We make robotic welding equipment and sell it through regional dealers to fabricators of long frames. A robot that stands still does not cover their seams, so we need a six-axis arc welding robot on a floor track, complete with its welding equipment.

1. Volume: 200 a year. It is a middle-priced product: cost matters, but less than seam quality and uptime.
2. Payload 8 kg including the torch. Reach 2.00 m to the wrist centre. Usable travel along the track at least 2.6 m.
3. Speed: at least 1.5 m/s on the track, 150°/s on the three main axes and 300°/s on the wrist axes.
4. Floor space: 6 m by 1.4 m for the track and all that travels on it, apart from the arm's own reach. A crane passes overhead at 4.3 m, and nothing may touch it, the raised arm included.
5. It must work with our 250 kg wire drum (550 mm square, 860 mm high), our 400 A source with cooler (700 × 300 mm, 720 mm high) and a torch cleaning station.
6. The torch mount has a 76 mm register, six M4 screws on a 66 mm circle and a 4 mm dowel on the same circle. The 30 mm torch hose must not catch on workpieces or hinder the torch in corners.
7. Drives and electrics to IP54, among spatter and grinding dust.
8. Supply: 400 V three-phase, with 3.4 kW for the arm, not counting the welding source.
9. Dealers deliver by small truck: no piece longer than 3.3 m. Floors may be 10 mm out of level over the track.
10. Safety to ISO 10218-1. The arm must hold when power fails, and a person trapped by it must be freed without drive power. Running into either end of the track at full speed must do no damage.

# The design

**What the seams ask of the arm**

1. *Load cases.* I take the 8 kg as centred 100 mm ahead of the tool flange, 300 mm from the wrist centre. The worst cases are the arm level at full stretch, hard braking, and the carriage meeting an end at full speed.

2. *Links.* A 150 mm shoulder offset, a 900 mm lower arm and an upper arm 938 mm long, set 150 mm off the elbow axis, give 150 + 900 + √(938² + 150²) = 2,000 mm.

3. *Torch hose through the joints.* Clipped outside, the 30 mm hose would swing round the torch in corners. It therefore passes axis 4 in a 50 mm guide and the wrist in a 37 mm sleeve. In between it lies along the upper arm's open right side, where it can be reached without stripping the arm.

**What travels and what stays on the floor**

4. *Equipment on the carriage.* With the drum on the floor, the wire conduit would have to follow the full travel and bend with it, which adds feeding friction. On board, the travel does not change its path. The price is about 1,200 kg to move. Drum, source, robot and cleaning station stand in line, so none blocks the long side where the seams lie.

5. *Drum overhang.* Two 60 × 100 × 4 outriggers carry the drum 356 mm beyond the carriage plate: 266 kg × 9.81 × 0.356 m = 930 N m, about 15 MPa in the pair. An end impact at 42 kN / 1,200 kg = 35 m/s² adds 266 × 35 × 0.43 m = 4.0 kN m: some 80 MPa in all, against a yield strength of 235.

**A track that fits a small truck**

6. *Length.* Carriage 1,370 + travel 2,980 + buffers 210 + end stops 240 = 4,800 mm. One piece would break the 3.3 m limit, so there are two 2,400 mm modules. Each ships with its own rails and racks, and flanges with dowels join them.

7. *Guides.* The size 35 rails stand 770 mm apart, with four blocks on each. The robot stands nearer to one of them. Even if that rail took the whole travelling weight and the shoulder's peak moment, its four blocks would share 11.8 + 3.0/0.77 = 15.7 kN, against 49.5 kN for each block.

8. *Drive.* A belt over this length would stretch under the carriage, so a pinion (module 3, 28 teeth) runs on a rack. A 3 kW motor and a 10:1 gearbox give 2.1 kN rated and 6 kN peak. Reaching 1.5 m/s in one second takes 1,200 × 1.5 = 1.8 kN.

9. *Ends.* At 1.8 m/s the carriage brings ½ × 1,200 × 1.8² = 1.9 kJ, and the drive adds 6 kN × 0.074 m = 0.4 kJ and its spinning rotor 0.1 kJ, about 2.5 kJ in all. Two 1.5 kJ shock absorbers at each end take it.

10. *Cables.* The thickest is 20 mm, so the energy chain bends at 200 mm. Upright it would stand 464 mm high, but only 162 mm is free under the carriage. It lies on its side between the beams.

**Torque at each joint**

11. *Axis 2.* From estimated link masses, 48 × 0.45 + 38 × 0.9 + 15 × 1.35 + 5 × 1.85 + 8 × 2.15 = 102.5 kg m, or 1,000 N m. A 3 kW motor on a 153:1 reducer gives 1,230 N m; the reducer is rated 1,250.

12. *The other axes*, needed against rated:
- Axis 1: 165 kg m² (estimate) brought to 150°/s in 0.5 s takes 860 N m; 1,050 available, reducer 1,200.
- Axis 3: about 210 N m; 350 available, reducer 400.
- Axis 4: about 29 N m with the wrist bent; 75 available, reducer 120.
- Axis 5: about 29 N m; 35 available, reducer 44.
- Axis 6: 14 N m available, which holds 8 kg up to 178 mm off the axis.

13. *Hollow reducers* on axes 1, 3 and 4 let harness and hose through the middle. Axis 2 is solid, with its motor on the axis, and the harness loops round it.

14. *Axis 5 motor* sits 570 mm behind the wrist and drives by toothed belt. In the wrist it would widen the part that enters corners.

15. *Axis 1 stop.* A fixed stop has width, so it cannot allow ±180°. A pin on the frame drags a slider through a curved slot and stops the arm 3° past either end.

**Iron below the elbow, aluminium beyond**

16. Base: cast iron. Turning frame and lower arm: ductile iron. At the full 3,000 N m peak the lower arm's box, about 145 × 97 with 6 mm walls, sees some 30 MPa.

17. The castings from the elbow outward are A356. In iron, with the same walls, they would weigh about 2.6 times as much, and axis 2 has to hold them at 0.9 m and more from its centre.

**Making, at 200 a year**

- Arm housings: sand castings, cored where they are hollow. Patterns pay at this volume and dies would not. Walls need draft, and only seats, faces, holes, slots and notches are machined.
- Fast gears of axes 1 and 4 and the ring gear: 42CrMo4, tempered first and hobbed last, so no quench distorts the teeth.
- Bed and carriage: S235 sections and plate, welded, with rail seats and block pads cut after welding.
- Decks, trays and flat covers: laser-cut, and bent where needed.
- Bought: motors with brakes and resolvers, reducers, rails, racks, shock absorbers, energy chain, torch mount, wire feeder, welding source and cleaning station.

**Cables and hoses**

- Six harness cables are gripped in the base and rise loose through axis 1, so at least 600 mm takes the twist.
- A spring balancer on a mast holds up the hose package.
- On a battery, a board in the base keeps counting the arm's turns through a power cut.

**Assembly and service**

1. Finish each bed module in the works. On site, join them and level them on twelve studs.
2. Fit the energy chain, guide blocks, end stops and carriage, then set the pinion to the rack with the jack screw.
3. Build frame, reducer 1 and base on the bench, and lower them onto the riser's dowels.
4. Add lower arm, elbow, upper arm and wrist in turn. On axes 1 to 5 the reducer's output is centred by its pilot and clocked by one or two diamond pins.
5. Pull the harness, fill with oil, close the covers, then mount the welding equipment.

Each 3 kW motor comes off by its own four screws. Axis 2's takes its brake with it, so the lower arm must hang in a sling first. The zero notches restore calibration.

**Check against the brief**

- Volume: the processes are chosen for 200 a year; capacity to be tested.
- Cost: not costed.
- Reach: met, 2.00 m. Payload: holding torque suffices on every axis; motion to be tested.
- Travel: met, 2.90 m between the limit flags.
- Speed: the gearing is laid out for 1.8 m/s, 175°/s on the main axes and 360 to 500°/s at the wrist, at 3,900 to 4,800 motor rpm. To be tested under load.
- Floor space: met, 5.44 × 1.23 m with the buffers pressed in.
- Crane: met. The mast ends at 3.40 m, and the wire tip reaches about 3.84 m with the arm upright.
- Drum, source and cleaning station: met, all on board; the drum has at least 562 × 567 mm, the source its full 700 × 300.
- Torch mount: met, with a 76 mm register, and six M4 and the 4 mm dowel on 66 mm. Hose in corners and against workpieces: to be tested.
- IP54: missed in the base, to be tested elsewhere. It covers gears, belt, motors and the other electrics; the cable ways of axes 1 to 3 are open, and the first leads to the board, the battery, the brake buttons' contacts and the backs of the signal and 400 V sockets. Release must wait until a gasketed case with cable glands encloses them all. The model doesn't have it yet: the glands and the bends of six cables have to find room in the 170 mm between connector plate and harness grip, and the battery has to move inside.
- 400 V: met on the track and axes 1 to 5; axis 6's motor has no stated voltage, which its maker must confirm. 3.4 kW: to be tested. Lifting the level arm while axis 1 speeds up takes (1,000 + 860) × 2.62 = 4.9 kW, so the controller must cap the drives' total.
- Longest piece: met, the mast with its socket at 2.92 m.
- Uneven floor: met, the studs adjust over 14 mm.
- ISO 10218-1: to be assessed. Every motor has a brake, but no holding torque is stated yet; axis 2 needs 1,005 / 153 = 6.6 N m. Seven guarded buttons on the base release them one at a time on 24 V. Six serve the arm. The seventh frees the track's brake, which could otherwise keep a person pinned by the carriage. Guides with an assumed 1% of friction then take 1,200 × 9.81 × 0.01 = 120 N, and 1 N m of drag at the motor would add 10 / 0.042 = 240 N. That makes 360 N, a push for two people, and it has to be tested. End impact: to be tested, once the reducers' shock ratings are checked: with the arm upright, axis 2 sees 102.5 × 35 = 3.6 kN m.

Weak spots still open:
- Axis 1's first mesh runs at 15 m/s, which is fast for hobbed teeth, so noise needs testing, and the teeth grinding if it is too loud.
- Only the controller's zones keep the arm off mast, drum and source; they must be safety-rated and proven before release.
- Clippings from the wire cutter fall outside the catch tray, which must reach 100 mm further out, and the stand's foot with it.

design.py (build123d, millimetres) builds the pieces and their assembly, and ends with product, the parts list, where each made piece names the folder of its shop programs. Part 1 of 6:

FILE: design.py
"""Six-axis hollow-wrist arc welding robot (2.00 m, 8 kg) on a floor track, with its welding equipment."""

import math
from collections import defaultdict, namedtuple
from functools import cache

from build123d import *


CUT, KEEP, ASIDE = Mode.SUBTRACT, Mode.INTERSECT, Mode.PRIVATE
MIDDLE = ((0, 0),)


def ring(pcd, count, start=0, centre=(0, 0)):
    """Places on a bolt circle."""
    turns = [math.radians(start + 360 * k / count) for k in range(count)]
    return tuple((centre[0] + pcd / 2 * math.cos(t), centre[1] + pcd / 2 * math.sin(t)) for t in turns)


def grid(us, vs):
    return tuple((u, v) for u in us for v in vs)


def row(count, pitch):
    return tuple((k - (count - 1) / 2) * pitch for k in range(count))


def oblong(u0, u1, v0, v1, r=0):
    return ((u0, v0, r), (u1, v0, r), (u1, v1, r), (u0, v1, r))


def swung(corners, angle, centre=(0, 0)):
    """An outline across Y, turned as a link turns about that axis."""
    cos, sin = math.cos(math.radians(angle)), math.sin(math.radians(angle))
    return tuple((centre[0] + u * cos + v * sin, centre[1] - u * sin + v * cos, *radius) for u, v, *radius in corners)


# Outlines are corners (u, v, radius) across an axis: (y, z) across X, (x, z) across Y, (x, y) across Z.
# Turned profiles are (radius, level). Loft rows are (level, u0, u1, v0, v1, corner radius).
# Each link has x forward, y to its left and z up.
Seat = namedtuple("Seat", "way centre d top floor cored lead", defaults=(0, 0))  # a round machined recess
Flat = namedtuple("Flat", "way box level")  # a machined face
Fold = namedtuple("Fold", "axis path t radius start end")  # bent sheet, by its middle line
Gear = namedtuple("Gear", "module teeth width thin")  # thin: what comes off a tooth for backlash
Mark = namedtuple("Mark", "way start end top floor")  # a milled notch that shows an axis's zero
Servo = namedtuple("Servo", "name side cut length plate lip pilot pcd screw shaft reach grams")
Reducer = namedtuple("Reducer", "name ratio od lip spigot sunk body length out race bore sleeve grams")
Bolts = namedtuple("Bolts", "places m length")


def sign(way):
    return 1 if way[0] == "+" else -1


def motor_seats(motor, way, centre, face, floor, cored=0):
    """The recess for a motor's O-ring, and the H7 bore for its pilot."""
    step = face - sign(way) * CORD_DEPTH
    return Seat(way, centre, motor.pilot + 5.4, face, step, cored), Seat(way, centre, motor.pilot, step, floor, cored, LEAD)


# ---------------------------------------------------------------- axes
FOOT_HEIGHT = 950
SHOULDER = (150, 445)
LOWER_ARM = 900
ELBOW_OFFSET = 150
UPPER_ARM = 938
WRIST = 200
POSE = {1: -21, 2: 26, 3: 1, 4: 0, 5: 13, 6: 0}
RANGE = {1: (-180, 180), 2: (-95, 155), 3: (-180, 75), 4: (-175, 175), 5: (-120, 120), 6: (-400, 400)}
AXIS_3, AXIS_4, AXIS_5 = (0, LOWER_ARM), (0, ELBOW_OFFSET), (UPPER_ARM, 0)

# ---------------------------------------------------------------- shop standards
STOCK = 3  # on cast faces that are machined
DRAFT = 1.5
LEAD = 0.5  # lead-in chamfer
SPOT_FACE = 3  # depth of a washer's seat
PLAY = 0.04  # a spigot is so much under its H7 seat
DOWEL_POSITION = 0.02  # the zone for the holes of a pair of round dowels
NOTCH = 3.175  # a gauge key of this width drops into both notches of an axis at its zero
PITCH = {3: 0.5, 4: 0.7, 5: 0.8, 6: 1, 8: 1.25, 10: 1.5, 12: 1.75, 16: 2}  # ISO 261 coarse
CLEAR = {3: 3.4, 4: 4.5, 5: 5.5, 6: 6.6, 8: 9, 10: 11, 12: 13.5, 16: 17.5}  # ISO 273 medium
SINK = {3: 6.5, 4: 8, 5: 10, 6: 11, 8: 15, 10: 18, 12: 20}  # DIN 974 counterbores
CAP_HEAD = {3: (5.5, 2.5), 4: (7, 3), 5: (8.5, 4), 6: (10, 5), 8: (13, 6), 10: (16, 8), 12: (18, 10), 16: (24, 14)}
BUTTON_HEAD = {3: (5.7, 1.65, 2), 4: (7.6, 2.2, 2.5), 5: (9.5, 2.75, 3), 6: (10.5, 3.3, 4)}
HEXAGON = {8: (13, 5.3, 6.8), 12: (18, 7.5, 10.8), 16: (24, 10, 14.8)}  # across flats, head, nut
WASHER = {8: (8.4, 16, 1.6), 10: (10.5, 20, 2)}  # ISO 7089
GAUGE_14, GAUGE_11, PLATE_3_16, PLATE_1_4, PLATE_3_8, PLATE_5_8, PLATE_3_4, PLATE_1 = 1.9, 3.04, 4.76, 6.35, 9.53, 15.88, 19.05, 25.4
GASKET, GASKET_GAP = 2, 1.6  # rubber on machined faces, free and squeezed
FOAM, FOAM_GAP = 5, 3.5  # foam on cast faces
CORD, CORD_DEPTH = 1.5, 1.15  # small O-rings and their seats
OIL_PLUG, OIL_PITCH, OIL_RING = 12, 1.5, 1.5  # DIN 908 M12 x 1.5, on a DIN 7603 ring

# ---------------------------------------------------------------- motors and gearing
MOTOR_L = Servo("AC servo motor 3 kW 9.5 N m 400 V with shaft seal, resolver and 24 V brake", 130, 30, 288, 142, 14, 110, 165, 10, 24, 75, 13000)
MOTOR_3 = Servo("AC servo motor 1 kW 3.2 N m 400 V with pinion, shaft seal, resolver and 24 V brake", 80, 24, 146, 80, 8, 60, 90, 5, 20, 30, 3900)
MOTOR_4 = Servo("AC servo motor 400 W 1.3 N m 400 V with pinion, shaft seal, resolver and 24 V brake", 60, 17, 124, 60, 7, 50, 70, 4, 14, 40, 1700)
MOTOR_5 = Servo("AC servo motor 200 W 0.64 N m 400 V with resolver and 24 V brake", 60, 17, 96, 60, 7, 50, 70, 4, 8, 23, 1200)
MOTOR_6 = Servo("AC servo motor 100 W 0.32 N m with planetary gearbox 28 to 1, pinion, resolver and 24 V brake", 38, 11, 72, 0, 5, 30, 0, 0, 6, 10, 340)
REDUCER_1 = Reducer("hollow cycloidal reducer 35 to 1, 1200 N m, bore 63", 35, 350, 20, 300, 8, 296, 75, 256, 13, 63, 100, 31000)
REDUCER_2 = Reducer("two-stage cycloidal reducer 153 to 1, 1250 N m", 153, 246, 20, 200, 8, 196, 70, 160, 12, 24, 40, 17000)
REDUCER_3 = Reducer("hollow cycloidal reducer 35 to 1, 400 N m, bore 38", 35, 190, 14, 150, 6, 150, 56, 120, 10, 38, 64, 8200)
REDUCER_4 = Reducer("hollow cycloidal reducer 25 to 1, 120 N m, bore 62", 25, 200, 12, 160, 6, 162, 57, 128, 10, 62, 88, 8000)
CASE_BOLTS = {
    REDUCER_1: Bolts(ring(326, 10, 18), 10, 35),
    REDUCER_2: Bolts(ring(224, 12, 15), 10, 35),
    REDUCER_3: Bolts(ring(172, 8, 22.5), 8, 30),
    REDUCER_4: Bolts(tuple(ring(188, 1, turn)[0] for turn in (15, 75, 105, 165, 195, 270, 345)), 6, 25),
}
OUTPUT_BOLTS = {
    REDUCER_1: Bolts(ring(216, 8, 22.5), 12, 35),
    REDUCER_2: Bolts(ring(126, 10, 18), 12, 35),
    REDUCER_3: Bolts(ring(94, 8, 22.5), 10, 30),
    REDUCER_4: Bolts(ring(108, 8, 22.5), 6, 60),
}
OUTPUT_DOWEL = {REDUCER_1: (108, 10), REDUCER_2: (63, 8), REDUCER_3: (47, 6), REDUCER_4: (54, 5)}  # radius, diameter
# a pilot centres each reducer's output, so its dowels are diamond pins: by axis, their diameter, sunk and proud length, and the head's play
DIAMOND_PINS = {axis: (d, d + 3, d + 2.5, PLAY) for axis, (_, d) in enumerate(OUTPUT_DOWEL.values(), 1)} | {5: (5, 6, 6, PLAY / 2)}
PIN_LAND, PIN_FLANK = 1.6, 30  # on small pins the land is 0.3 d
PIN_GRIP = 0.02  # a p6 shank in an H7 hole
GEAR_BOLTS = {REDUCER_1: Bolts(ring(86, 6), 6, 20), REDUCER_3: Bolts(ring(54, 6), 4, 16), REDUCER_4: Bolts(ring(78, 6), 4, 16)}
GEAR_BORE = {REDUCER_1: 68, REDUCER_3: 42, REDUCER_4: 66}
GEAR_1, PINION_1 = Gear(2, 143, 18, 0.04), Gear(2, 37, 20, 0.04)
GEAR_3, PINION_3 = Gear(1.25, 76, 14, 0.06), Gear(1.25, 20, 14, 0.04)
GEAR_4, PINION_4 = Gear(1.25, 102, 14, 0.04), Gear(1.25, 34, 15, 0.04)
GEAR_6, PINION_6 = Gear(1, 72, 10, 0.01), Gear(1, 36, 10, 0.01)
BELT_PITCH, BELT_TEETH, BELT_WIDTH, BELT_Y = 3, 410, 9, 64  # HTD 3M
PULLEY_TEETH, RATIO_5 = (30, 30), 80
BELT_CENTRES, BELT_DROP = 570, 32
MOTOR_1_AT, MOTOR_1_FACE = (-180, 0), 270
MOTOR_2_FACE = -3
MOTOR_3_AT, MOTOR_3_FACE = ring(120, 1, 225)[0], -22
MOTOR_4_AT = (36, ELBOW_OFFSET - 77)
MOTOR_5_AT, MOTOR_5_FACE = (UPPER_ARM - math.sqrt(BELT_CENTRES**2 - BELT_DROP**2), -BELT_DROP), 47
MOTOR_6_AT, GEARBOX_6_FACE, GEARBOX_6_LENGTH = (-54, 0), 155, 26
# the pilot of gearbox 6 is eccentric to its pinion: turned in its slots, it sets the last mesh to 0.02 of backlash
ECCENTRIC, ECCENTRIC_TURN = 0.35, 12
GEARBOX_6_AT = (MOTOR_6_AT[0], ECCENTRIC)
CASE_1_FACE, CASE_2_FACE, CASE_3_FACE, CASE_4_FACE, CASE_5_FACE = 185, -45, -62, 160, 42
OUTPUT_1_FACE = CASE_1_FACE - REDUCER_1.length
OUTPUT_2_FACE = CASE_2_FACE - REDUCER_2.length
OUTPUT_3_FACE = CASE_3_FACE - REDUCER_3.length
OUTPUT_4_FACE = CASE_4_FACE + REDUCER_4.length
OUTPUT_5_FACE = 30
SEAL_LARGE, SEAL_SMALL = (60, 80, 8), (35, 47, 7)  # DIN 3760
SEAL_1_AT, SEAL_3_AT, SEAL_4_AT = 232, -29, 120
TUBE_1, TUBE_3, TUBE_4 = (60, 54, 130), (35, 30, 93), (60, 55, 101)  # outside, bore, length
TUBE_FLANGE = (8, 3)  # width, thickness

# ---------------------------------------------------------------- base
BASE_DRUM = ((0, -STOCK), (203, -STOCK), (192, 181, 3), (183, 181, 3), (0, 181))
BASE_WELL = ((0, 114), (135, 114), (138, 107), (180, 107, 6), (183.3, 190), (0, 190))
BASE_ROOM = ((0, -30), (196.6, -30), (189, 98, 8), (134, 98), (126, 89), (90, 89), (80, 102), (36, 102), (34, 130), (0, 130))
BASE_BOX = ((-STOCK, -290, -48, -250, 250, 18), (150, -286, -172, -244, 244, 18))
BASE_BOX_ROOM = ((-30, -283.7, -35, -244, 244, 11), (143, -279.2, -175, -237.3, 237.3, 11))
BASE_FEET = (oblong(180, 256, -36, 36, 26), ((-420, -50, 24), (-270, -140, 4), (-270, 140, 4), (-420, 50, 24)), oblong(-52, 34, 180, 255.5, 16), oblong(-52, 34, -255.5, -180, 16))
FOOT_THICK = 24
FOOT_BOLTS = Bolts(((230, 0), (-390, 0), (-6, 231), (-6, -231)), 16, 45)
FOOT_DOWELS = grid((18,), (-212, 212))  # they square the robot to the track
PANEL_X, PANEL, PANEL_WINDOW = -294, (-190, 190, 48, 142), (-174, 174, 62, 128)
FEED_PAD, FEED_PAD_Y = ((-290, -30), (-277, -30), (-275, 48), (-284, 62), (-290, 62)), (-110, 110)  # inside the rear wall: the rear foot feeds the panel's frame through it
PANEL_BOLTS = Bolts(grid((-182, -61, 61, 182), (55, 135)), 5, 12)
BASE_SEATS = (
    Seat("-Z", (0, 0), 260, 89, 92, 170),
    Seat("+Z", (0, 0), REDUCER_1.out, 114, OUTPUT_1_FACE, 68, LEAD),
    *(Seat("+Z", place, 28, FOOT_THICK + 2, FOOT_THICK) for place in FOOT_BOLTS.places),
)
BASE_SOLE = Flat("-Z", (-430, 266, -266, 266), 0)
BASE_MARK = Mark("+Z", (0, 179), (0, 196), 181, 179.8)
BASE_RIBS = ((-50, 244, 222), (-6, 212, 197), (38, 244, 218))  # x, and y at the foot and at the top
BATTERY, BATTERY_AT, BATTERY_BOLTS = (54, 82, 28), (-241, -175), Bolts(grid((0,), (-30, 30)), 5, 16)
GRIP_X, GRIP_Z, GRIP_BOLTS, GRIP_THREAD = -120, 48, Bolts(grid((-103,), (-16, 16)), 6, 12), 11
GRIP_BRACKET = Fold("Y", ((-92, BASE_SEATS[0].floor - GAUGE_11 / 2), (GRIP_X, BASE_SEATS[0].floor - GAUGE_11 / 2), (GRIP_X, 12)), GAUGE_11, 4, -32, 32)
DRAIN_AT, DRAIN_WAY, DRAIN_PORT, DRAIN_NIPPLE = (0, -66), 20, (-170, 26), 22  # the oil of axis 1 leaves by a hose to the rear
# the stop of axis 1: a pin on the frame drags a slider to the end of its curved slot, 3 degrees past 180 either way
STOP_1_RADIUS, STOP_1_PIN, STOP_1_TRAVEL = 218, (16, 25), 9
SLIDER, SLIDER_THICK, SLIDER_POST = (5, 30), 7.7, (20, 32)  # curved outlines are half their angle and their width
STOP_HOUSING, STOP_GROOVE, STOP_GROOVE_DEPTH = (23, 45), (SLIDER[0] + STOP_1_TRAVEL + 0.5, SLIDER[1] + 0.15), 8
STOP_SLOT = (STOP_1_TRAVEL - math.degrees(0.25 / STOP_1_RADIUS), SLIDER_POST[0] + 0.5)
STOP_HOUSING_BOLTS = Bolts(tuple(ring(2 * STOP_1_RADIUS, 1, 90 + turn, (0, -STOP_1_RADIUS))[0] for turn in row(2, 2 * STOP_HOUSING[0])), 12, 30)
STOP_HOUSING_SINK = 10.5  # the pin passes over the screws' heads

# ---------------------------------------------------------------- turning frame
FRAME_FOOT = ((0, CASE_1_FACE - STOCK), (187, CASE_1_FACE - STOCK), (187, 226, 22), (140, 250, 60), (0, 262))
FRAME_CHAMBER = ((0, 150), (148, 150), (148, 222, 8), (130, 240, 12), (50, 247, 6), (48, 221), (28.2, 221), (28.2, 280), (0, 280))
FRAME_BARREL = ((0, 55), (133, 55, 3), (142, 0), (139, -76, 3), (0, -76))
FRAME_RECESS = ((0, 0), (118, 0, 8), (125, 64), (0, 64))
FRAME_WEB_Y = -29  # keeps the screws of motor 2 out of the oil
FRAME_POCKET = ((0, 1), (51, 1), (52, FRAME_WEB_Y), (96, FRAME_WEB_Y, 4), (97, -48), (128, -48), (131, -90), (0, -90))
FRAME_NECK = ((-62, 215), (158, 215), (182, 268, 60), (258, 368), (150, 470), (28, 480), (-54, 392, 40))
FRAME_SKIRT = ((212, -118, 160, -130, 166, 118), (248, -96, 172, -90, 138, 88), (284, -74, 190, -60, 88, 48), (320, -48, 204, -44, 34, 18))
FRAME_NECK_SIDES = (-58, 46)
FRAME_NECK_ROOM = ((-50, 266, 8), (168, 266, 8), (198, 308, 4), (120, 298, 60), (50, 335, 60), (-4, 428, 4), (-44, 386, 24))
FRAME_RIB = ((-106, 225), (40, 225), (100, 560), (30, 548), (-36, 544, 20), (-42, 452, 40), (-101, 396, 30))
FRAME_EYE = ((-20, 480, 8), (22, 530, 8), (-20, 528, 8))
RIB_PAD_AT, RIB_PAD_SLOPE, RIB_PAD_TOP, RIB_PAD_HOLES = (-71.5, 424), -43.5, 3, Bolts(grid((-22, 22), (0,)), 8, 12)
RIB_PAD = Pos(RIB_PAD_AT[0], 0, RIB_PAD_AT[1]) * Rot(0, RIB_PAD_SLOPE, 0) * Pos(0, 0, RIB_PAD_TOP)
FRAME_WINDOW, FRAME_WINDOW_D, BORE_SLEEVE_Z = (0, 302), 58, 250
FRAME_TURRET = ((0, CASE_1_FACE - STOCK), (58, CASE_1_FACE - STOCK), (64, 255), (0, 255))
FRAME_TURRET_ROOM = ((0, 191), (48, 191), (48, 232), (52, 240), (52, 300), (0, 300))
OIL_PORT_1, OIL_PORT_1_Y, PORT_THREAD = (-12, 226), 186, (-25, 219)  # fill and level
OIL_PORTS_2 = ring(168, 2, 90, SHOULDER)
OVERRUN = 2  # degrees from the end of an axis's range to its damper
FRAME_LUGS = (swung(oblong(50, 80, 132, 180, 6), RANGE[2][1] + OVERRUN, SHOULDER), swung(oblong(-80, -50, 132, 180, 6), RANGE[2][0] - OVERRUN, SHOULDER))  # the stops of axis 2
STOP_1_LUG = oblong(170, STOP_1_RADIUS + 20, CASE_1_FACE - STOCK, 222, 3)
MOTOR_2_MOUTH = motor_seats(MOTOR_L, "+Y", SHOULDER, MOTOR_2_FACE, MOTOR_2_FACE - 2, 100)
FRAME_SEATS = (
    Seat("-Z", (0, 0), REDUCER_1.spigot, CASE_1_FACE, 194, 290, LEAD),
    Seat("-Z", (0, 0), 104, 221, 224, 56),
    Seat("-Z", (0, 0), SEAL_LARGE[1], 224, SEAL_1_AT, 56, LEAD),
    Seat("-Z", (0, 0), 64, SEAL_1_AT, 244, 56),
    *motor_seats(MOTOR_L, "+Z", MOTOR_1_AT, MOTOR_1_FACE, 262, 102),
    Seat("+Y", SHOULDER, 204, 0, MOTOR_2_FACE, 100),
    Seat("-Y", SHOULDER, 252, -48, CASE_2_FACE, 188),
    Seat("-Y", SHOULDER, REDUCER_2.spigot, CASE_2_FACE, -36, 188, LEAD),
    Seat("-Y", SHOULDER, MOTOR_L.pilot, FRAME_WEB_Y, MOTOR_2_FACE + 1, 100, LEAD),
    *MOTOR_2_MOUTH,
    Seat("+Y", OIL_PORT_1, 48, OIL_PORT_1_Y + STOCK, OIL_PORT_1_Y),
)
FRAME_FLATS = (Flat("-Z", (-250, 245, -200, 200), CASE_1_FACE), Flat("+Z", (-266, -107, -86, 86), MOTOR_1_FACE))
FRAME_MARKS = (Mark("-Z", (0, 179), (0, 191), CASE_1_FACE, CASE_1_FACE + 3), Mark("-Y", (SHOULDER[0] + 126, SHOULDER[1]), (SHOULDER[0] + 143, SHOULDER[1]), -76, -74.8))

# ---------------------------------------------------------------- lower arm
LOWER_ARM_PARTING, LOWER_ARM_WALL, LOWER_ARM_INSIDE = -120, 6, -92
LOWER_ARM_ROWS = (
    (30, -122, 122, -186, LOWER_ARM_INSIDE, 20),
    (135, -100, 90, -198, LOWER_ARM_INSIDE, 20),
    (240, -87, 73, -200, LOWER_ARM_INSIDE, 20),
    (345, -80, 72, -197, LOWER_ARM_INSIDE, 20),
    (450, -75, 74, -194, LOWER_ARM_INSIDE, 20),
    (555, -70, 76, -191, LOWER_ARM_INSIDE, 20),
    (660, -67, 78, -189, LOWER_ARM_INSIDE, 20),
    (765, -72, 80, -187, LOWER_ARM_INSIDE, 20),
    (870, -84, 84, -180, LOWER_ARM_INSIDE, 20),
)
HUB_2 = ((0, -80), (136, -80, 3), (138, LOWER_ARM_PARTING), (131, -168, 40), (106, -208), (0, -208))
HUB_2_POCKET = ((0, -111), (104, -111, 4), (116, -91, 3), (127, -91, 3), (129, -72), (0, -72))
HUB_2_FLOOR = ((0, -60), (146, -60), (146, -101), (123, -101), (110, -125), (84, -125), (78, -136), (0, -136))
HUB_2_ROOM = ((0, -100), (130, -100), (123, -164, 30), (105, -190), (84, -190), (82, -235), (0, -235))
HUB_3 = ((0, -88), (99, -88, 3), (101, LOWER_ARM_PARTING), (97, -166, 30), (82, -198), (0, -198))
HUB_3_POCKET = ((0, -114), (80, -114, 4), (93, -80), (0, -80))
HUB_3_FLOOR = ((0, -60), (108, -60), (108, -101), (92, -101), (85, -122), (66, -122), (59, -135), (0, -135))
HUB_3_ROOM = ((0, -112), (93, -112), (90, -163, 24), (81, -182), (64, -182), (62, -225), (0, -225))
HUB_2_COVER_Y, HUB_3_COVER_Y = -205, -195
HUB_2_BOLTS, HUB_3_BOLTS = Bolts(ring(188, 6), 5, 12), Bolts(ring(146, 6), 5, 12)
LOWER_ARM_WINDOWS = (oblong(-32, 30, 412, 486, 20), oblong(-25, 37, 572, 646, 20))
# the stops of axes 2 and 3 are cast lugs, with a polyurethane damper pressed between them
STOP_LUG, DAMPER_2, DAMPER_2_BOLTS = oblong(-14, 14, 150, 190, 6), (36, 40, 26), Bolts(grid((-32, 32), (170,)), 6, 20)
ELBOW_LUG_TURN, ARM_LUG_TURN = -sum(RANGE[3]) / 2, (RANGE[3][1] - RANGE[3][0]) / 2 + OVERRUN
ARM_LUGS = tuple(swung(oblong(*sorted((36 * side, 64 * side)), 90, 128, 3), side * ARM_LUG_TURN, AXIS_3) for side in (1, -1))
DAMPER_3, DAMPER_3_BOLT = (15, 26, 20.5), Bolts(MIDDLE, 5, 20)
DAMPER_3_SEATS = tuple(Pos(0, LOWER_ARM_PARTING, LOWER_ARM) * Rot(0, side * ARM_LUG_TURN, 0) * Pos(36 * side, 0, 114) * Rot(0, 0, -side * DRAFT) * Pos(0, 36) * Rot(0, -90 * side, 90) for side in (1, -1))
DAMPER_SINK = 12
HOSE_CLAMPS, HOSE_CLAMP_Y = ((40, 330), (44, 640)), -204
HOSE_Y, GLAND = HOSE_CLAMP_Y - 29, (32, 1.5)
ARM_CABLE_WAY, TRUNK_X = 34, (5.5, -7)  # the hole on axis 3, and its two cables
GROMMET_RELIEF = (26, 15)  # bore and depth, which leave a membrane of 1
LOWER_ARM_SEATS = (
    Seat("+Y", (0, 0), REDUCER_2.out, -111, OUTPUT_2_FACE, 0, LEAD),
    Seat("+Y", AXIS_3, REDUCER_3.out, -114, OUTPUT_3_FACE, 0, LEAD),
    Seat("+Y", AXIS_3, ARM_CABLE_WAY, OUTPUT_3_FACE, -137),
    Seat("-Y", (0, 0), 220, HUB_2_COVER_Y - STOCK, HUB_2_COVER_Y, 160),
    Seat("-Y", (0, 0), 162, -136, -133),
    Seat("-Y", AXIS_3, 172, HUB_3_COVER_Y - STOCK, HUB_3_COVER_Y, 122),
    Seat("-Y", AXIS_3, 124, -135, -132, ARM_CABLE_WAY),
)
LOWER_ARM_MARKS = (Mark("+Y", (120, 0), (140, 0), -80, -81.2), Mark("+Y", (0, LOWER_ARM + 86), (0, LOWER_ARM + 103), -88, -89.2))

# ---------------------------------------------------------------- elbow housing, its cover and the axis 4 gear housing
ELBOW_PARTING, ELBOW_TRAY_Y, ELBOW_WALL_X, ELBOW_FACE_X = -36, -25, 96, 112
ELBOW_TRAY = ((104, -103), (104, 121), (-104, 109, 18), (-104, -103, 18))
ELBOW_BARREL = ((0, -30), (100, -30), (100, ELBOW_PARTING), (99, CASE_3_FACE - STOCK), (0, CASE_3_FACE - STOCK))
ELBOW_CHAMBER = ((0, -37), (70, -37, 3), (72, -70), (0, -70))
ELBOW_WALL = ((-60, -107, 8), (ELBOW_PARTING, -108), (149, -104, 22), (149, 120, 22), (ELBOW_PARTING, 123.5), (-60, 123, 8))
ELBOW_BOLTS = Bolts(((-42, 14), (-42, 44), (36, 14), (120, 14), (120, 60), (120, 104)), 8, 35)
CHAMBER_BOLTS = Bolts(((-42, 104), (-14, 90)), 8, 30)  # close under axis 4, where the upper arm's moment pulls; on copper rings
ELBOW_DOWELS = ((-6, 14), (92, 36))
ELBOW_LUG = swung(oblong(-17, 17, 102, 130, 3), ELBOW_LUG_TURN)
COVER_RIM_X, COVER_RIM_Y, COVER_WALL = ELBOW_WALL_X - FOAM_GAP, ELBOW_TRAY_Y + FOAM_GAP, 4
COVER_BOLTS = Bolts(grid((141,), (-64, 0, 82)), 5, 30)
REAR_BOLTS, COVER_POST = Bolts(grid((-90,), (-80, 86)), 5, 25), 10  # each screw of the cover draws it onto a post
OIL_PORTS_3, OIL_PORT_3_Y = grid((-28, 2), (52,)), ELBOW_TRAY_Y - 1.5
ELBOW_SEATS = (
    Seat("-Y", (0, 0), 202, CASE_3_FACE - STOCK, CASE_3_FACE, 140),
    Seat("-Y", (0, 0), REDUCER_3.spigot, CASE_3_FACE, -55, 140, LEAD),
    Seat("-Y", (0, 0), SEAL_SMALL[1], -37, SEAL_3_AT, 0, LEAD),
    Seat("-Y", (0, 0), 38, SEAL_3_AT, -18),
    Seat("+Y", MOTOR_3_AT, 110, MOTOR_3_FACE + STOCK, MOTOR_3_FACE),
    *motor_seats(MOTOR_3, "+Y", MOTOR_3_AT, MOTOR_3_FACE, -39),
    *(Seat("+Y", place, 26, ELBOW_TRAY_Y, OIL_PORT_3_Y) for place in OIL_PORTS_3),
    Seat("-Y", MOTOR_3_AT, 29.5, -55, -36),
    Seat("+X", MOTOR_4_AT, 80, ELBOW_FACE_X, ELBOW_WALL_X - 1),
    *(Seat("-X", place, 26, COVER_RIM_X - STOCK, COVER_RIM_X) for place in COVER_BOLTS.places),
    *(Seat("+Y", place, 26, COVER_RIM_Y + STOCK, COVER_RIM_Y) for place in REAR_BOLTS.places),
)
ELBOW_FLAT, ELBOW_MARK = Flat("+X", (-100, 156, -114, 132), ELBOW_FACE_X), Mark("-Y", (0, 97), (0, 104), CASE_3_FACE, CASE_3_FACE + 1.2)
COVER_ROWS = ((-103, -70, 127, -100, 108, 24), (COVER_RIM_X + STOCK, -70, 149, -104, 120, 24))
COVER_NOTCH = (33, 57, -2)  # for the wrist leads: from x, to x, up to y
WRIST_LEADS = ((6, (48, -8)), (5, (40, -16)))  # diameter, and place in the notch
COVER_FLATS = (Flat("+X", (-36, 156, -114, 130), COVER_RIM_X), Flat("-Y", (-113, 107, -114, 130), COVER_RIM_Y))
GEAR_HOUSING_PARTING, GEAR_HOUSING_WEB, CHAMBER_FLOOR = 126, 135, 128
GEAR_HOUSING_SLAB = ((-60, -4, 16), (140, -4, 16), (140, 150, 24), (40, 200), (-60, 150))
GEAR_HOUSING_POCKET = ((-53, 3, 10), (133, 3, 10), (133, 118, 10), (-53, 118))
GEAR_HOUSING_RING = ((0, 109), (101, 109), (102, GEAR_HOUSING_PARTING), (101, 163), (0, 163))
GEAR_HOUSING_CHAMBER = ((0, CHAMBER_FLOOR), (75, CHAMBER_FLOOR, 4), (77, 170), (0, 170))
GEAR_HOUSING_HOOD = ((89, 112), (100.5, 112), (99, 72, 3), (91, 72, 3))
BRACKET_BOLTS = Bolts(grid((-86, 86), (136, 164)), 6, 20)
OIL_PORTS_4 = grid((-22, 22), (ELBOW_OFFSET + 55,))
GAUGE_POST, GAUGE_POST_X = (126, 37), 205  # takes the calibration gauge of axis 4; a screw guards its thread
GEAR_HOUSING_SEATS = (
    Seat("+X", AXIS_4, 206, CASE_4_FACE + STOCK, CASE_4_FACE, 148),
    Seat("+X", MOTOR_4_AT, 68, CASE_4_FACE + STOCK, CASE_4_FACE),
    Seat("+X", GAUGE_POST, 26, GAUGE_POST_X + STOCK, GAUGE_POST_X),
    Seat("+X", AXIS_4, REDUCER_4.spigot, CASE_4_FACE, 153, 148, LEAD),
    Seat("+X", AXIS_4, SEAL_LARGE[1], CHAMBER_FLOOR, SEAL_4_AT, 54, LEAD),
    Seat("+X", AXIS_4, 64, SEAL_4_AT, 108, 54),
    *motor_seats(MOTOR_4, "-X", MOTOR_4_AT, ELBOW_FACE_X, 153),
    *(Seat("-X", place, 26, ELBOW_FACE_X - STOCK, ELBOW_FACE_X) for place in OIL_PORTS_4),
)
GEAR_HOUSING_FLAT = Flat("-X", (-112, 150, -14, 190), ELBOW_FACE_X)
GEAR_HOUSING_MARK = Mark("+X", (0, ELBOW_OFFSET + 101), (0, ELBOW_OFFSET + 107), CASE_4_FACE, CASE_4_FACE - 4)

# ---------------------------------------------------------------- upper arm
FORK_X = 812
UPPER_ARM_WALL = 6
ROOT_ROWS = (
    (213, -84, 84, -84, 84, 80),
    (268, -84, 82, -84, 85, 66),
    (323, -80, 80, -83, 82, 52),
    (378, -72, 79, -80, 74, 42),
    (433, -60, 78, -76, 62, 36),
)
BEAM_ROWS = (
    (418, -6, 80, -78, 52, 18),
    (496, 12, 80, -71, 42, 16),
    (574, 19, 80, -66, 39, 15),
    (652, 20, 80, -62, 39, 15),
    (730, 17, 80, -60, 44, 15),
    (808, 2, 80, -61, 62, 18),
)
BEAM_ROOM_ROWS = (
    (400, 0, 74, -70, 44, 12),
    (484, 16, 74, -65, 36, 10),
    (568, 25, 74, -60, 33, 9),
    (652, 26, 74, -56, 33, 9),
    (736, 31, 74, -53, 36, 9),
    (820, 47, 74, -40, 30, 9),
)
COLLAR = ((0, 776), (67, 789), (73, 796, 4), (73, FORK_X + STOCK), (0, FORK_X + STOCK))
COLLAR_BORE = ((0, 720), (8, 720), (32, 780), (31, 800), (31, 845), (0, 845))
SIDE_Y, SIDE_COVER, SIDE_WINDOW = 82, (246, 434, -78, 34), (260, 421, -65, 21)
SIDE_BOLTS = Bolts(grid((256, 340, 424), (-71, 27)), 4, 10)
MOTOR_POSTS = ((316, 335), (403, 426))
MOTOR_PLATE_BOLTS = Bolts(grid((328, 410), (-48, -16)), 4, 12)
FORK_BOLTS = Bolts(tuple(ring(112, 1, turn)[0] for turn in (80, 134, 226, 280)), 8, 30)
FORK_DOWELS = (ring(112, 1, 107)[0], ring(112, 1, 253)[0])
UPPER_ARM_SEATS = (Seat("-X", (0, 0), 176, 210, 213, 50), Seat("-X", (0, 0), REDUCER_4.out, 213, OUTPUT_4_FACE, 50, LEAD))
UPPER_ARM_FLATS = (Flat("+X", (-84, 92, -84, 84), FORK_X), Flat("+Y", (240, 442, -88, 44), SIDE_Y), Flat("+Y", (306, 420, -64, 12), MOTOR_5_FACE))
UPPER_ARM_MARK = Mark("-X", (0, 91.5), (0, 97.5), 216, 222)
ROOT_PAD = ((305, 6, 42, 50, 85, 4), (387, 6, 42, 50, 75.5, 4))
BOOT, HOSE_D = 4, 30  # rubber walls round the torch hose keep spatter from the belt
FRONT_BOOT_HOLES = ((HOSE_D, (-26.5, 24)), (WRIST_LEADS[1][0], (-13, -1.5)))

# ---------------------------------------------------------------- wrist
FORK_FLANGE_X, FORK_GAP, CHEEK_Y, CHEEK_R, RIGHT_CHEEK_Y = 830, 34, 72, 61, -50
FORK_FLANGE = ((0, FORK_X - STOCK), (73, FORK_X - STOCK), (73, FORK_FLANGE_X, 4), (0, FORK_FLANGE_X))
LEFT_CHEEK = ((822, -57), (905, -48), (905, 46), (822, 50))
RIGHT_CHEEK = ((822, -28), (UPPER_ARM, -22), (UPPER_ARM, 22), (822, 28))
BELT_POCKET = oblong(840, 900, -31, 21, 8)
BELT_SLOT, BELT_SLOT_END = (56, 69.5, -31, 19), 849
BELT_COVER_Y = 79
BELT_COVER = ((834, -54, 6), (905, -48), (905, 46), (834, 48, 6))
BELT_COVER_FLAT = Flat("-Y", (824, 1010, -66, 66), CHEEK_Y)
BELT_COVER_BOLTS = Bolts((*(ring(113, 1, turn, AXIS_5)[0] for turn in (35, 105, 255, 325)), (846, -42), (846, 36)), 4, 16)
REDUCER_5 = (104, 82, 64, 10)  # flange, body and output diameters, flange thickness
CASE_5_BOLTS, OUTPUT_5_BOLTS = Bolts(ring(94, 8, 22.5), 4, 16), Bolts(ring(24, 6), 5, 16)
OUTPUT_5_DOWELS = ring(50, 2, 90)  # they carry the torque of axis 5
TRUNNION_BOLTS = Bolts(ring(47, 4, 45), 5, 16)
SIDE_BEARING, FLOAT = (30, 42, 7), 0.3  # 6806; its outer ring floats in an H7 bore
TRUNNION = ((0, 0), (29, 0), (30, 1), (30, 6), (16.98, 6), (16.98, 23.5), (16.48, 24), (15.01, 24), (15.01, 30.5), (14.5, 31), (0, 31))
FORK_SEATS = (
    Seat("+Y", AXIS_5, REDUCER_5[0], CHEEK_Y, CASE_5_FACE, 74, LEAD),
    Seat("+Y", AXIS_5, REDUCER_5[1] + 1, CASE_5_FACE, FORK_GAP - 1, 74),
    Seat("-Y", AXIS_5, 72, RIGHT_CHEEK_Y - STOCK, RIGHT_CHEEK_Y),
    Seat("-Y", AXIS_5, 34, RIGHT_CHEEK_Y, 1 - FORK_GAP, 0, LEAD),
)
FORK_FLATS = (Flat("-X", (-84, 92, -84, 84), FORK_X), Flat("+Y", (833, 1010, -72, 72), CHEEK_Y))
FORK_MARK = Mark("-Y", (UPPER_ARM, 31.8), (UPPER_ARM, 38), RIGHT_CHEEK_Y, RIGHT_CHEEK_Y + 4)
WRIST_FACE_X, EAR_R, EAR_GAP, RIGHT_EAR_Y = 171, 33, (-23, 22), -32
WRIST_EARS = ((0, RIGHT_EAR_Y + 1, OUTPUT_5_FACE - 0.5, -28, 28, 4), (110, RIGHT_EAR_Y + 1, OUTPUT_5_FACE - 0.5, -32, 32, 7))
WRIST_BARREL = ((0, 66), (29, 66), (40, 94), (52, 120, 30), (52, WRIST_FACE_X + STOCK), (0, WRIST_FACE_X + STOCK))
WRIST_BORE = ((0, 40), (22, 40), (22, 110), (18.5, 142), (18.5, 200), (0, 200))
GREASE_SLEEVE, GREASE_SLEEVE_X = (41, 37, 52), 146  # a gap seal through the ring gear: outside, bore, length
WRIST_POD = ((0, 47), (28, 48.5, 10), (29, 132, 20), (34, 146, 10), (34, WRIST_FACE_X + STOCK), (0, WRIST_FACE_X + STOCK))
WRIST_POD_ROOM = ((0, 53), (23, 53, 3), (23, 138), (19, 142), (19, 200), (0, 200))
WRIST_SEATS = (
    Seat("+X", (0, 0), 78, WRIST_FACE_X, 158, 36),
    Seat("+X", (0, 0), GREASE_SLEEVE[0], 158, GREASE_SLEEVE_X, 36, LEAD),
    Seat("+X", GEARBOX_6_AT, 57, WRIST_FACE_X, GEARBOX_6_FACE, 36),
    Seat("+X", GEARBOX_6_AT, 42, GEARBOX_6_FACE, 137, 36, LEAD),
    Seat("+Y", (0, 0), 70, OUTPUT_5_FACE + STOCK, OUTPUT_5_FACE),
    Seat("-Y", (0, 0), 70, RIGHT_EAR_Y - STOCK, RIGHT_EAR_Y),
    Seat("-Y", (0, 0), SIDE_BEARING[1], RIGHT_EAR_Y, RIGHT_EAR_Y + SIDE_BEARING[2] + FLOAT, 0, LEAD),
    Seat("-Y", (0, 0), 39, RIGHT_EAR_Y + SIDE_BEARING[2] + FLOAT, EAR_GAP[0] + 1),
)
WRIST_FLAT = Flat("+X", (-98, 62, -62, 62), WRIST_FACE_X)
WRIST_MARK = Mark("-Y", (0, 31.8), (0, 38), RIGHT_EAR_Y, RIGHT_EAR_Y + 4)
NOSE_THICK = 6
FLANGE_BEARING = (42, 70, 100, 15)  # bore, raceway, outside, width
NOSE_DISCS, NOSE_BORE = ((104, (0, 0)), (68, MOTOR_6_AT)), 76
NOSE_SEAT = Seat("+Z", (0, 0), FLANGE_BEARING[2], NOSE_THICK + 2, NOSE_THICK, NOSE_BORE, LEAD)
NOSE_MARK, FLANGE_MARK = Mark("+Z", (0, 47), (0, 55), NOSE_THICK + 2, NOSE_THICK + 0.5), Mark("+Z", (0, 35), (0, 41), 8, 6.8)
BEARING_6_BOLTS = Bolts(tuple(p for p in ring(89, 8) if p[0] > -44), 4, 25)
RING_GEAR_BOLTS, FLANGE_BOLTS = Bolts(ring(54, 6), 4, 20), Bolts(ring(54, 6, 30), 4, 10)
GEARBOX_6_BOLTS = Bolts(ring(49, 3, 60), 3, 10)
MOTOR_6_LEAD = (35, 0, -92)  # the end of its angled plug, between the wrist's ears
TOOL_BOLTS, TOOL_DOWEL = Bolts(ring(66, 6), 4, 12), ring(66, 1, 15)
JUNCTION_AT, JUNCTION_BOLTS = (62, -28), Bolts(grid((0,), (-27, 27)), 4, 12)
NOSE_DOWELS, NOSE_SLIP_HOLE, INNER_PILOT = ring(90, 2, 67.5), 3.01, 46
RING_GEAR_HUB = (66, 17)
TOOL_FLANGE = ((21, -2), (22.6, -2), (22.98, -1.6), (22.98, 0), (37.5, 0), (38, 0.5), (38, 7.5), (37.5, 8), (21.5, 8), (21, 7.5))
PINION_1_HUB, PINION_1_LEVEL, SET_SCREW_Z = (48, 50), 194, 38
KEY, KEYWAY = (8, 7, 50), 3.3  # DIN 6885
GEAR_1_WINDOWS = tuple(Seat("+Z", place, 64, GEAR_1.width, -0.5) for place in ring(184, 6, 30))
HOSE_GUIDE = ((26, 0), (29, 0), (29, 0.3), (27.4, 1.9), (27.4, 102), (26.9, 103), (25.5, 103), (25, 102.5), (25, 1))  # its flare is shut in by the upper arm

# ---------------------------------------------------------------- connector plate and board
PLATE_X = PANEL_X - GASKET_GAP - PLATE_3_16
BOARD, BOARD_AT, BOARD_HOLES, STANDOFF = (150, 58, 1.6), (-97, 95), grid((-70, 0, 70), (-24, 24)), 12
BOARD_PLUGS = ((55, 18), (53, -18), (15, -18), (-46, -18), (-34, 20))  # supply and bus, resolver 1, resolver 2, resolvers 3 to 6, battery
HARNESS_D, HARNESS_AT = (11, 11, 6, 6, 13, 8), ((-8, 15), (8, 15), (-19, 2), (-2, 1), (12, -12), (-8, -16))  # the six cables in axis 1
POWER_AT, SIGNAL_AT = (74, 95), (152, 95)
BUTTONS = grid((-12,), (69.5, 86.5, 103.5, 120.5)) + grid((6,), (75, 95, 115))  # a brake release button for each axis, and one for the track
POWER_END, BOARD_END = PLATE_X + 18, PLATE_X + STANDOFF + BOARD[2]
POWER_BOLTS, POWER_OPENING, POWER_HOOD = Bolts(grid((-51.5, 51.5), (-16, 16)), 4, 8), (86, 34), 93.5  # bulkhead housing of size 16B
SIGNAL_BOLTS = Bolts(grid((-14, 14), (-14, 14)), 3, 8)
GUARD = Fold("Y", ((-250, 150 + GAUGE_14 / 2), (-430, 150 + GAUGE_14 / 2), (-430, 34)), GAUGE_14, 3, 24, 236)
GUARD_BOLTS = Bolts(grid((-262,), (50, 210)), 5, 8)

# ---------------------------------------------------------------- feeder and torch
BRACKET_Y, SHELF_Z = 70, 50
BRACKET_FOOT_X = ELBOW_FACE_X - PLATE_3_8
BRACKET_SIDE = ((BRACKET_FOOT_X, 128), (BRACKET_FOOT_X, 168), (-132, 168, 30), (-164, SHELF_Z - PLATE_1_4), (-400, SHELF_Z - PLATE_1_4), (-400, 10, 12), (-320, -70, 12), (-114, -70, 12), (-114, 128, 14))
BRACKET_SHELF = (-405, -178, -82, 120)
FEEDER_BOLTS = Bolts(grid((-375, -210), (-30, 100)), 6, 16)
FEEDER = (-405, -178)
FEEDER_HOOD = ((-52, 72), (128, 72), (128, 120, 20), (108, 212, 12), (-52, 212, 12))
HOSE_Z = ELBOW_OFFSET + 5
FEEDER_FACE_X, PACKAGE_INLET = FEEDER[1] + 16, (45, 180)  # the hose package enters at the front, as the lower arm sweeps past the feeder's right side
NECK_D, NECK_WALL, NECK_START, NECK_STRAIGHT, NECK_RADIUS, NECK_ANGLE, NECK_END = 16, 3, 115, 120, 80, 32, 34
BRAZE_GAP = 0.1
# water runs down one tube beside the neck, round the groove in the diffuser's collar, and back up the other
WATER_TUBE, WATER_AT, WATER_GROOVE, WATER_SLEEVE = (4, 0.5), (-11, 11), (8, 4, 11), (32, 1.5, 15)
WATER_BORE = WATER_TUBE[0] - 2 * WATER_TUBE[1]
# the neck's plug is centred in the mount, clocked by a dowel, and drawn by a nut onto the face that carries the current
NECK_PLUG, NECK_FLANGE, NECK_PLUG_X, NECK_DOWEL, GAS_BORE = (32, 29), (36, 4), 101, ((0, 11),), 7
NECK_PIN = (4, 6.5, 4.5, 0.03)  # that dowel is a diamond pin
NECK_NUT = (38, 44, 20)  # thread, outside, depth; it comes off over the diffuser
JACKET, JACKET_START = 1.2, 16  # insulates the live neck
NOZZLE_M, TORCH_PITCH, TIP_SEAT = 24, 1.5, 58  # ISO 261 fine
CERAMIC = (14, 18, 15, 35)  # bore, outside, from, to: it insulates the nozzle and passes its heat to the water

COLLAR_R, SPIGOT_R, JOURNAL_R = ((d - BRAZE_GAP) / 2 for d in (WATER_SLEEVE[0] - 2 * WATER_SLEEVE[1], NECK_D - 2 * NECK_WALL, CERAMIC[0]))
DIFFUSER = (
    (3.25, -10), (SPIGOT_R - LEAD, -10), (SPIGOT_R, LEAD - 10), (SPIGOT_R, 0), (COLLAR_R, 0), (COLLAR_R, WATER_SLEEVE[2]), (JOURNAL_R, WATER_SLEEVE[2]), (JOURNAL_R, 48), (4.5, TIP_SEAT),
    (3, TIP_SEAT), (3, 48), (2.5, 48), (2.5, 44), (3.25, 44),
)
GAS_HOLE = (3, 40)  # diameter and level of four
INSULATOR = ((16.1, 0), (18, 0), (18, 18), (17, 19), (9.1, 19), (9.1, WATER_SLEEVE[2]), (16.1, WATER_SLEEVE[2]))  # a cap on the cooled collar, which carries nothing
NOZZLE_SEAT = ((9.05, 19), (14, 19), (14, 21), (11, 21), (11, 24), (NOZZLE_M / 2, 24), (NOZZLE_M / 2, 32), (11, 33), (9.05, 33))
NOZZLE = ((NOZZLE_M / 2, 21), (14, 21), (14, 48), (9.5, 78), (7.5, 78), (7.5, 62), (11.25, 48), (11.25, 36), (NOZZLE_M / 2, 36))

# ---------------------------------------------------------------- track
TRACK_X, BED_END, MODULE = 270, 1100, 2400
MODULES = (BED_END - MODULE / 2, BED_END - 1.5 * MODULE)
BED_MIDDLE = BED_END - MODULE
TIE, TIE_Z, TIE_PITCH, STUD_SPAN = (1140, 100, 20), 35, 1000, 1060
TIES = tuple(y + k * TIE_PITCH for y in MODULES for k in (1, 0, -1))
STUDS = grid((TRACK_X - STUD_SPAN / 2, TRACK_X + STUD_SPAN / 2), TIES)
FLOOR_PLATE = 170
BEAM, BEAM_X = (160, 100, 6), 360
BEAM_Z = TIE_Z + TIE[2]
SPLICE, SPLICE_BOLTS, SPLICE_DOWEL = oblong(-80, 140, -50, 50, 6), Bolts(grid((112,), (-31, 31)), 16, 60), ((112, 0),)
BEAM_LENGTH = MODULE - PLATE_3_4
STRIP, STRIP_Z, SEAT_DEPTH = (136, 20), BEAM_Z + BEAM[1], 3
RAIL_X, RAIL_Z, RAIL_PITCH = 385, STRIP_Z + STRIP[1] - SEAT_DEPTH, 80
RAIL = (34, 29, 2260)  # size 35 profile rail, one length a module; the matched ends butt over the splice
RAIL_HOLES = grid((0,), range(RAIL_PITCH // 2, RAIL[2], RAIL_PITCH))  # from the matched end
RAILS = (TRACK_X - RAIL_X, TRACK_X + RAIL_X)
BLOCKS, BLOCK_HEIGHT, BLOCK_BOLTS = grid(RAILS, (-505, -250, 410, 745)), 48, Bolts(grid((-41, 41), (-31, 31)), 10, 40)
TRACK_PINION, RACK_SIDE, RACK_BACK = Gear(3, 28, 28, 0.015), 29, 325
# stock 1 m racks of module 3, two a module; each ends in a tooth gap, a little short, so that a mating rack sets the pitch across the joint
RACK_TEETH, RACK_SCREWS, RACK_HOLE_X, RACK_JOINT = 108, 8, 11, 0.2
RACK_LENGTH = RACK_TEETH * math.pi * TRACK_PINION.module
RACK_HOLES = grid((RACK_HOLE_X,), row(RACK_SCREWS, RACK_LENGTH / RACK_SCREWS))
RACKS = tuple(BED_MIDDLE - y for y in row(2 * len(MODULES), RACK_LENGTH))
TRACK_DRIVE_AT = (TRACK_X - RACK_BACK + RACK_SIDE + TRACK_PINION.module * (TRACK_PINION.teeth / 2 - 1), 570)
TRACK_GEARBOX, TRACK_RATIO = 130, 10
STOP_X, STOP_Y, STOP_BAR, STOP_HEIGHT = 377, MODULE - 60, (90, 120), 92
STOP_BOLTS, STOP_DOWELS = Bolts(grid((-33, 33), (-42, 42)), 12, 110), grid((-33, 33), (0,))
# two shock absorbers at each end take the 2.5 kJ of the loaded carriage, driven at 1.8 m/s, with 21 kN each
BUFFER_THREAD, BUFFER_BODY, BUFFER_HEAD, BUFFER_HEIGHT = (45, 1.5), 135, 105, 57
LIMIT_AT, LIMIT_THREAD, LIMIT_LENGTH, LIMIT_GAP = (580, -380), (12, 1), 60, 2  # the track's limit and home switch
FLAG, FLAG_Y, FLAG_BOLTS = (20, 30, 150), (-175, -825), Bolts(grid((0,), (-50, 50)), 6, 30)  # in each module, 40 before the buffers
TROUGH = Fold("Y", ((-275, 50), (-275, GAUGE_14 / 2), (275, GAUGE_14 / 2), (275, 50)), GAUGE_14, 3, 1 - MODULE / 2, MODULE / 2 - 1)
BED_EARTH_X, TOOTHED = TRACK_X - 245, 0.8  # each bed module's earth screw, on a DIN 6798 washer
FEED_BOX, FEED_BOX_AT, FEED_BOX_BOLTS = (210, 100, 130), (TRACK_X - 95, TIES[2]), Bolts(grid((-120, 120), (0,)), 6, 16)
TROUGH_Z, FEED_Y = BEAM_Z + GAUGE_14, FEED_BOX_AT[1] + FEED_BOX[1] / 2
# the energy chain lies on its side in the trough; it bends at ten diameters of its thickest cable
CHAIN, CHAIN_INSIDE, CHAIN_PITCH, CHAIN_RADIUS, CHAIN_BEND = (64, 120), (45, 100), 67, 200, (300, 630)
CHAIN_END_AT, CHAIN_END_PLATE = (CHAIN_BEND[0] + CHAIN_RADIUS, 500), 10
CHAIN_BOLTS = Bolts(grid((CHAIN_BEND[0] - CHAIN_RADIUS + 47,), (25, 95)), 6, 16)
DRIVER, DRIVER_Z, DRIVER_BOLTS = (30, 60), TROUGH_Z + CHAIN[1] + CHAIN_END_PLATE + 0.1, Bolts(grid((0,), (-18, 18)), 8, 65)

# ---------------------------------------------------------------- carriage
CARRIAGE = (-180, 720, -565, 805)
PAD_Z = RAIL_Z + BLOCK_HEIGHT
DECK_Z = PAD_Z - 1 + PLATE_1
CARRIAGE_WINDOWS = ((-110, 200, -150, 310), (300, 545, -150, 310), (40, 230, -500, -310))
FLOOR_CABLES = (  # x in the clamp, diameter, and lane and height in the chain
    (367, 18, -11, 73), (345, 10, -11, 53), (326, 11, -11, 36), (311, 6, -11, 20), (388, 12, -11, 95),
    (410, 20, 11, 23), (432, 10, 11, 42), (454, 18, 11, 60), (474, 7, 11, 76), (492, 10, 11, 89), (508, 5, 11, 101),
)
CABLE_BAR_Y, CABLE_BAR = 250, (14, 34)
CABLE_BAR_BOLTS = Bolts(grid((282, 556), (CABLE_BAR_Y,)), 8, 45)
BLOCK_PADS = tuple((x - 56, x + 56, y - 48, y + 48) for x, y in BLOCKS)
# the track's gearbox stands on a slotted plate, which a jack screw sets against the rack to 0.03 of backlash
DRIVE_PLATE, DRIVE_BOLTS, DRIVE_SHIFT, DRIVE_Z = (-93, 107, -100, 100), Bolts(grid((-75, 75), (-80, 80)), 10, 40), 2, DECK_Z + PLATE_3_4
DRIVE_SEAT = Seat("+Z", (0, 0), MOTOR_L.pilot, PLATE_3_4, -0.5, 102, LEAD)
JACK_BLOCK, JACK_X, JACK_BOLT = (20, 40, 30), DRIVE_PLATE[1] + 20, Bolts(((0, 13),), 8, 50)
BUFFER_Y = STOP_Y - STOP_BAR[1] / 2 - BUFFER_HEAD
TRACK_RANGE = (BED_MIDDLE - BUFFER_Y - CARRIAGE[2], BED_MIDDLE + BUFFER_Y - CARRIAGE[3])
RISER_AT, RISER_TOP, RISER_TOP_Z = (45, 80), (-270, 270, -282, 446), FOOT_HEIGHT + 1 - PLATE_1
RISER_SWEEP = 262  # the corner past which the lower arm swings down
EARTH_AT, LUG = (250, 400), (24, 4.6)  # the lug's barrel: its end and its height
RISER_SEAT = Flat("+Z", (-280, 280, -262, 426), 0)
RISER = Fold("Z", ((0, -275), (205, -275), (205, 275), (0, 275)), PLATE_3_8, 16, 0, RISER_TOP_Z - DECK_Z)
CROSS_BEAM = (60, 100, 4, 656)  # at each end of the riser, from guide block to guide block
CROSS_BEAM_Y = tuple(RISER_AT[1] + y for y in row(2, 2 * RISER.path[-1][1] + RISER.t + CROSS_BEAM[0]))
OUTRIGGER = (60, 100, 4, 955)
OUTRIGGERS = grid((-20, 290), (CROSS_BEAM_Y[0] - (CROSS_BEAM[0] + OUTRIGGER[3]) / 2,))
TRAY_BOLTS = Bolts(grid((0,), (-408, -68)), 12, 120)  # on each outrigger
SLEEVE = (20, 3)  # keeps a bolt from crushing a hollow section
TRAY_Z = DECK_Z + OUTRIGGER[1]
DRUM_TRAY = Fold("X", ((-1212, 400), (-1212, TRAY_Z + PLATE_3_16 / 2), (-630, TRAY_Z + PLATE_3_16 / 2), (-630, 540)), PLATE_3_16, 6, -165, 415)
DRUM_AT, DRUM_SIDE, SKID, DRUM_TOP = (125, -921), 550, 90, 1205
DRUM_HEIGHT, TRAY_INSIDE = DRUM_TOP - TRAY_Z - PLATE_3_16, DRUM_TRAY.path[-1][0] - DRUM_AT[1] - PLATE_3_16 / 2
CHEEK_X, CHEEK_REAR = DRUM_SIDE / 2 + 6 + PLATE_3_16 / 2, TRAY_INSIDE - PLATE_3_16 / 2
DRUM_CHEEK = Fold("Z", ((CHEEK_X, -TRAY_INSIDE), (CHEEK_X, CHEEK_REAR), (CHEEK_X - 60, CHEEK_REAR)), PLATE_3_16, 6, DRUM_TRAY.radius, SKID + 80)
STRAP_X, STRAP_THICK, STRAP_SLOT = (-200, -150), 2, (23, 31)
DRUM_LOOP = Fold("X", ((-250, 790), (-150, 655), (130, 655), (230, 790)), 14, 150, DRUM_SIDE / 2, DRUM_SIDE / 2 + 2)
HOOD_SIDE, HOOD_SKIRT, HOOD_RISE = 578, 100, 295
SOURCE_AT, SOURCE_Z, COOLER_HEIGHT = (175, -462), 572, 240
SOURCE_STAND = Fold("X", ((-600, TRAY_Z), (-600, SOURCE_Z - PLATE_3_16 / 2), (-324, SOURCE_Z - PLATE_3_16 / 2), (-324, TRAY_Z)), PLATE_3_16, 6, -150, 480)
SOURCE_BOLTS = Bolts(grid((-280, 270), (-90, 90)), 8, 16)
SOURCE_SIDE = ((-350, 0), (350, 0), (350, 410, 20), (292, 480, 14), (258, 480, 8), (236, 436), (-140, 436), (-160, 480, 8), (-196, 480, 14), (-350, 390, 20))
WATER_PORTS = grid((-105,), (22, 68))  # on both front panels
SILL, SILLS = (80, 50, 4, 230), ((610, 580), (-125, 580), (610, 110))
SILL_Z = DECK_Z + SILL[1]
LOWER_DECK_Z, UPPER_DECK_Z = 680, 850
DECK_LEFT = RISER_AT[0] + 205 + (PLATE_3_8 + GAUGE_11) / 2
LOWER_DECK = Fold("Y", ((DECK_LEFT, 630), (DECK_LEFT, LOWER_DECK_Z - GAUGE_11 / 2), (603, LOWER_DECK_Z - GAUGE_11 / 2), (603, SILL_Z)), GAUGE_11, 4, -88, 686)
UPPER_DECK = Fold("X", ((689, 672), (750, UPPER_DECK_Z - PLATE_3_16 / 2), (1080, UPPER_DECK_Z - PLATE_3_16 / 2), (1080, 760)), PLATE_3_16, 6, -120, 627)
DECK_CHEEK = ((470, SILL_Z), (840, SILL_Z), (1095, 720, 10), (1095, UPPER_DECK_Z, 6), (745, UPPER_DECK_Z, 6))
MAST_AT, SOCKET, SOCKET_Z, MAST, MAST_TOP = (592, 830), (70, 70, 4), (480, 1630), (50, 50, 3), 3400
MAST_BOLTS = Bolts(grid((MAST_AT[1],), (520, 640, 760)), 12, 100)
SOCKET_SCREWS = Bolts(grid((20,), (1050, 1100, 1530, 1580)), 6, 8)
JIB, JIB_Z = (40, 40, 3, 580), 3372
BRACE, BRACE_RUN, BRACE_ANGLE = (30, 30, 2), 250, 35
BALANCER_X, BALANCER_DROP = 485, 88
BALANCER_Z = JIB_Z - JIB[1] / 2 - (BALANCER_X - MAST_AT[0] + MAST[0] / 2 + BRACE_RUN) * math.tan(math.radians(BRACE_ANGLE))
CORD_OUTLET, SADDLE_AT = (-58, -28, -BALANCER_DROP - 82), (370, 640, 1985)
STAND_AT, STAND, STAND_FOOT = (138, 915), (80, 200, 6, 490), (-165, 46, -128, 128)
STAND_BOLTS = Bolts(grid((-150, 30), (-116, 116)), 8, 25)
CATCH_TRAY = Fold("Z", ((-10, -100 - GAUGE_11 / 2), (-143, -100 - GAUGE_11 / 2), (-143, 100 + GAUGE_11 / 2), (-10, 100 + GAUGE_11 / 2)), GAUGE_11, 4, 0, 118)
REAMER_BOLTS, GAUGE_BOLTS = Bolts(grid((-76, 76), (170, 450)), 6, 12), Bolts(grid((-12,), (-30, 70)), 6, 12)

# ---------------------------------------------------------------- where the links stand
WORLD = Location()
BASE = Location((0, 0, FOOT_HEIGHT), (0, 0, -90))
FRAME = BASE * Rot(0, 0, POSE[1])
ARM = FRAME * Pos(SHOULDER[0], 0, SHOULDER[1]) * Rot(0, POSE[2], 0)
ELBOW = ARM * Pos(0, 0, LOWER_ARM) * Rot(0, POSE[3], 0)
TUBE = ELBOW * Pos(0, 0, ELBOW_OFFSET) * Rot(POSE[4], 0, 0)
HAND = TUBE * Pos(UPPER_ARM, 0, 0) * Rot(0, POSE[5], 0)
TOOL = HAND * Pos(WRIST, 0, 0) * Rot(POSE[6], 0, 0)
NECK_TIP = Pos(NECK_START + NECK_STRAIGHT, 0, -NECK_RADIUS) * Rot(0, NECK_ANGLE, 0) * Pos(NECK_END, 0, NECK_RADIUS) * Rot(0, 90, 0)
NECK_BEND_X = NECK_START + NECK_STRAIGHT + NECK_RADIUS * math.tan(math.radians(NECK_ANGLE / 2))
DRUM = Pos(*DRUM_AT, TRAY_Z + PLATE_3_16)
JIB_ROOT = Pos(MAST_AT[0] - MAST[0] / 2, MAST_AT[1], JIB_Z)
BALANCER = Pos(BALANCER_X, MAST_AT[1] - BRACE[0] / 2, BALANCER_Z)
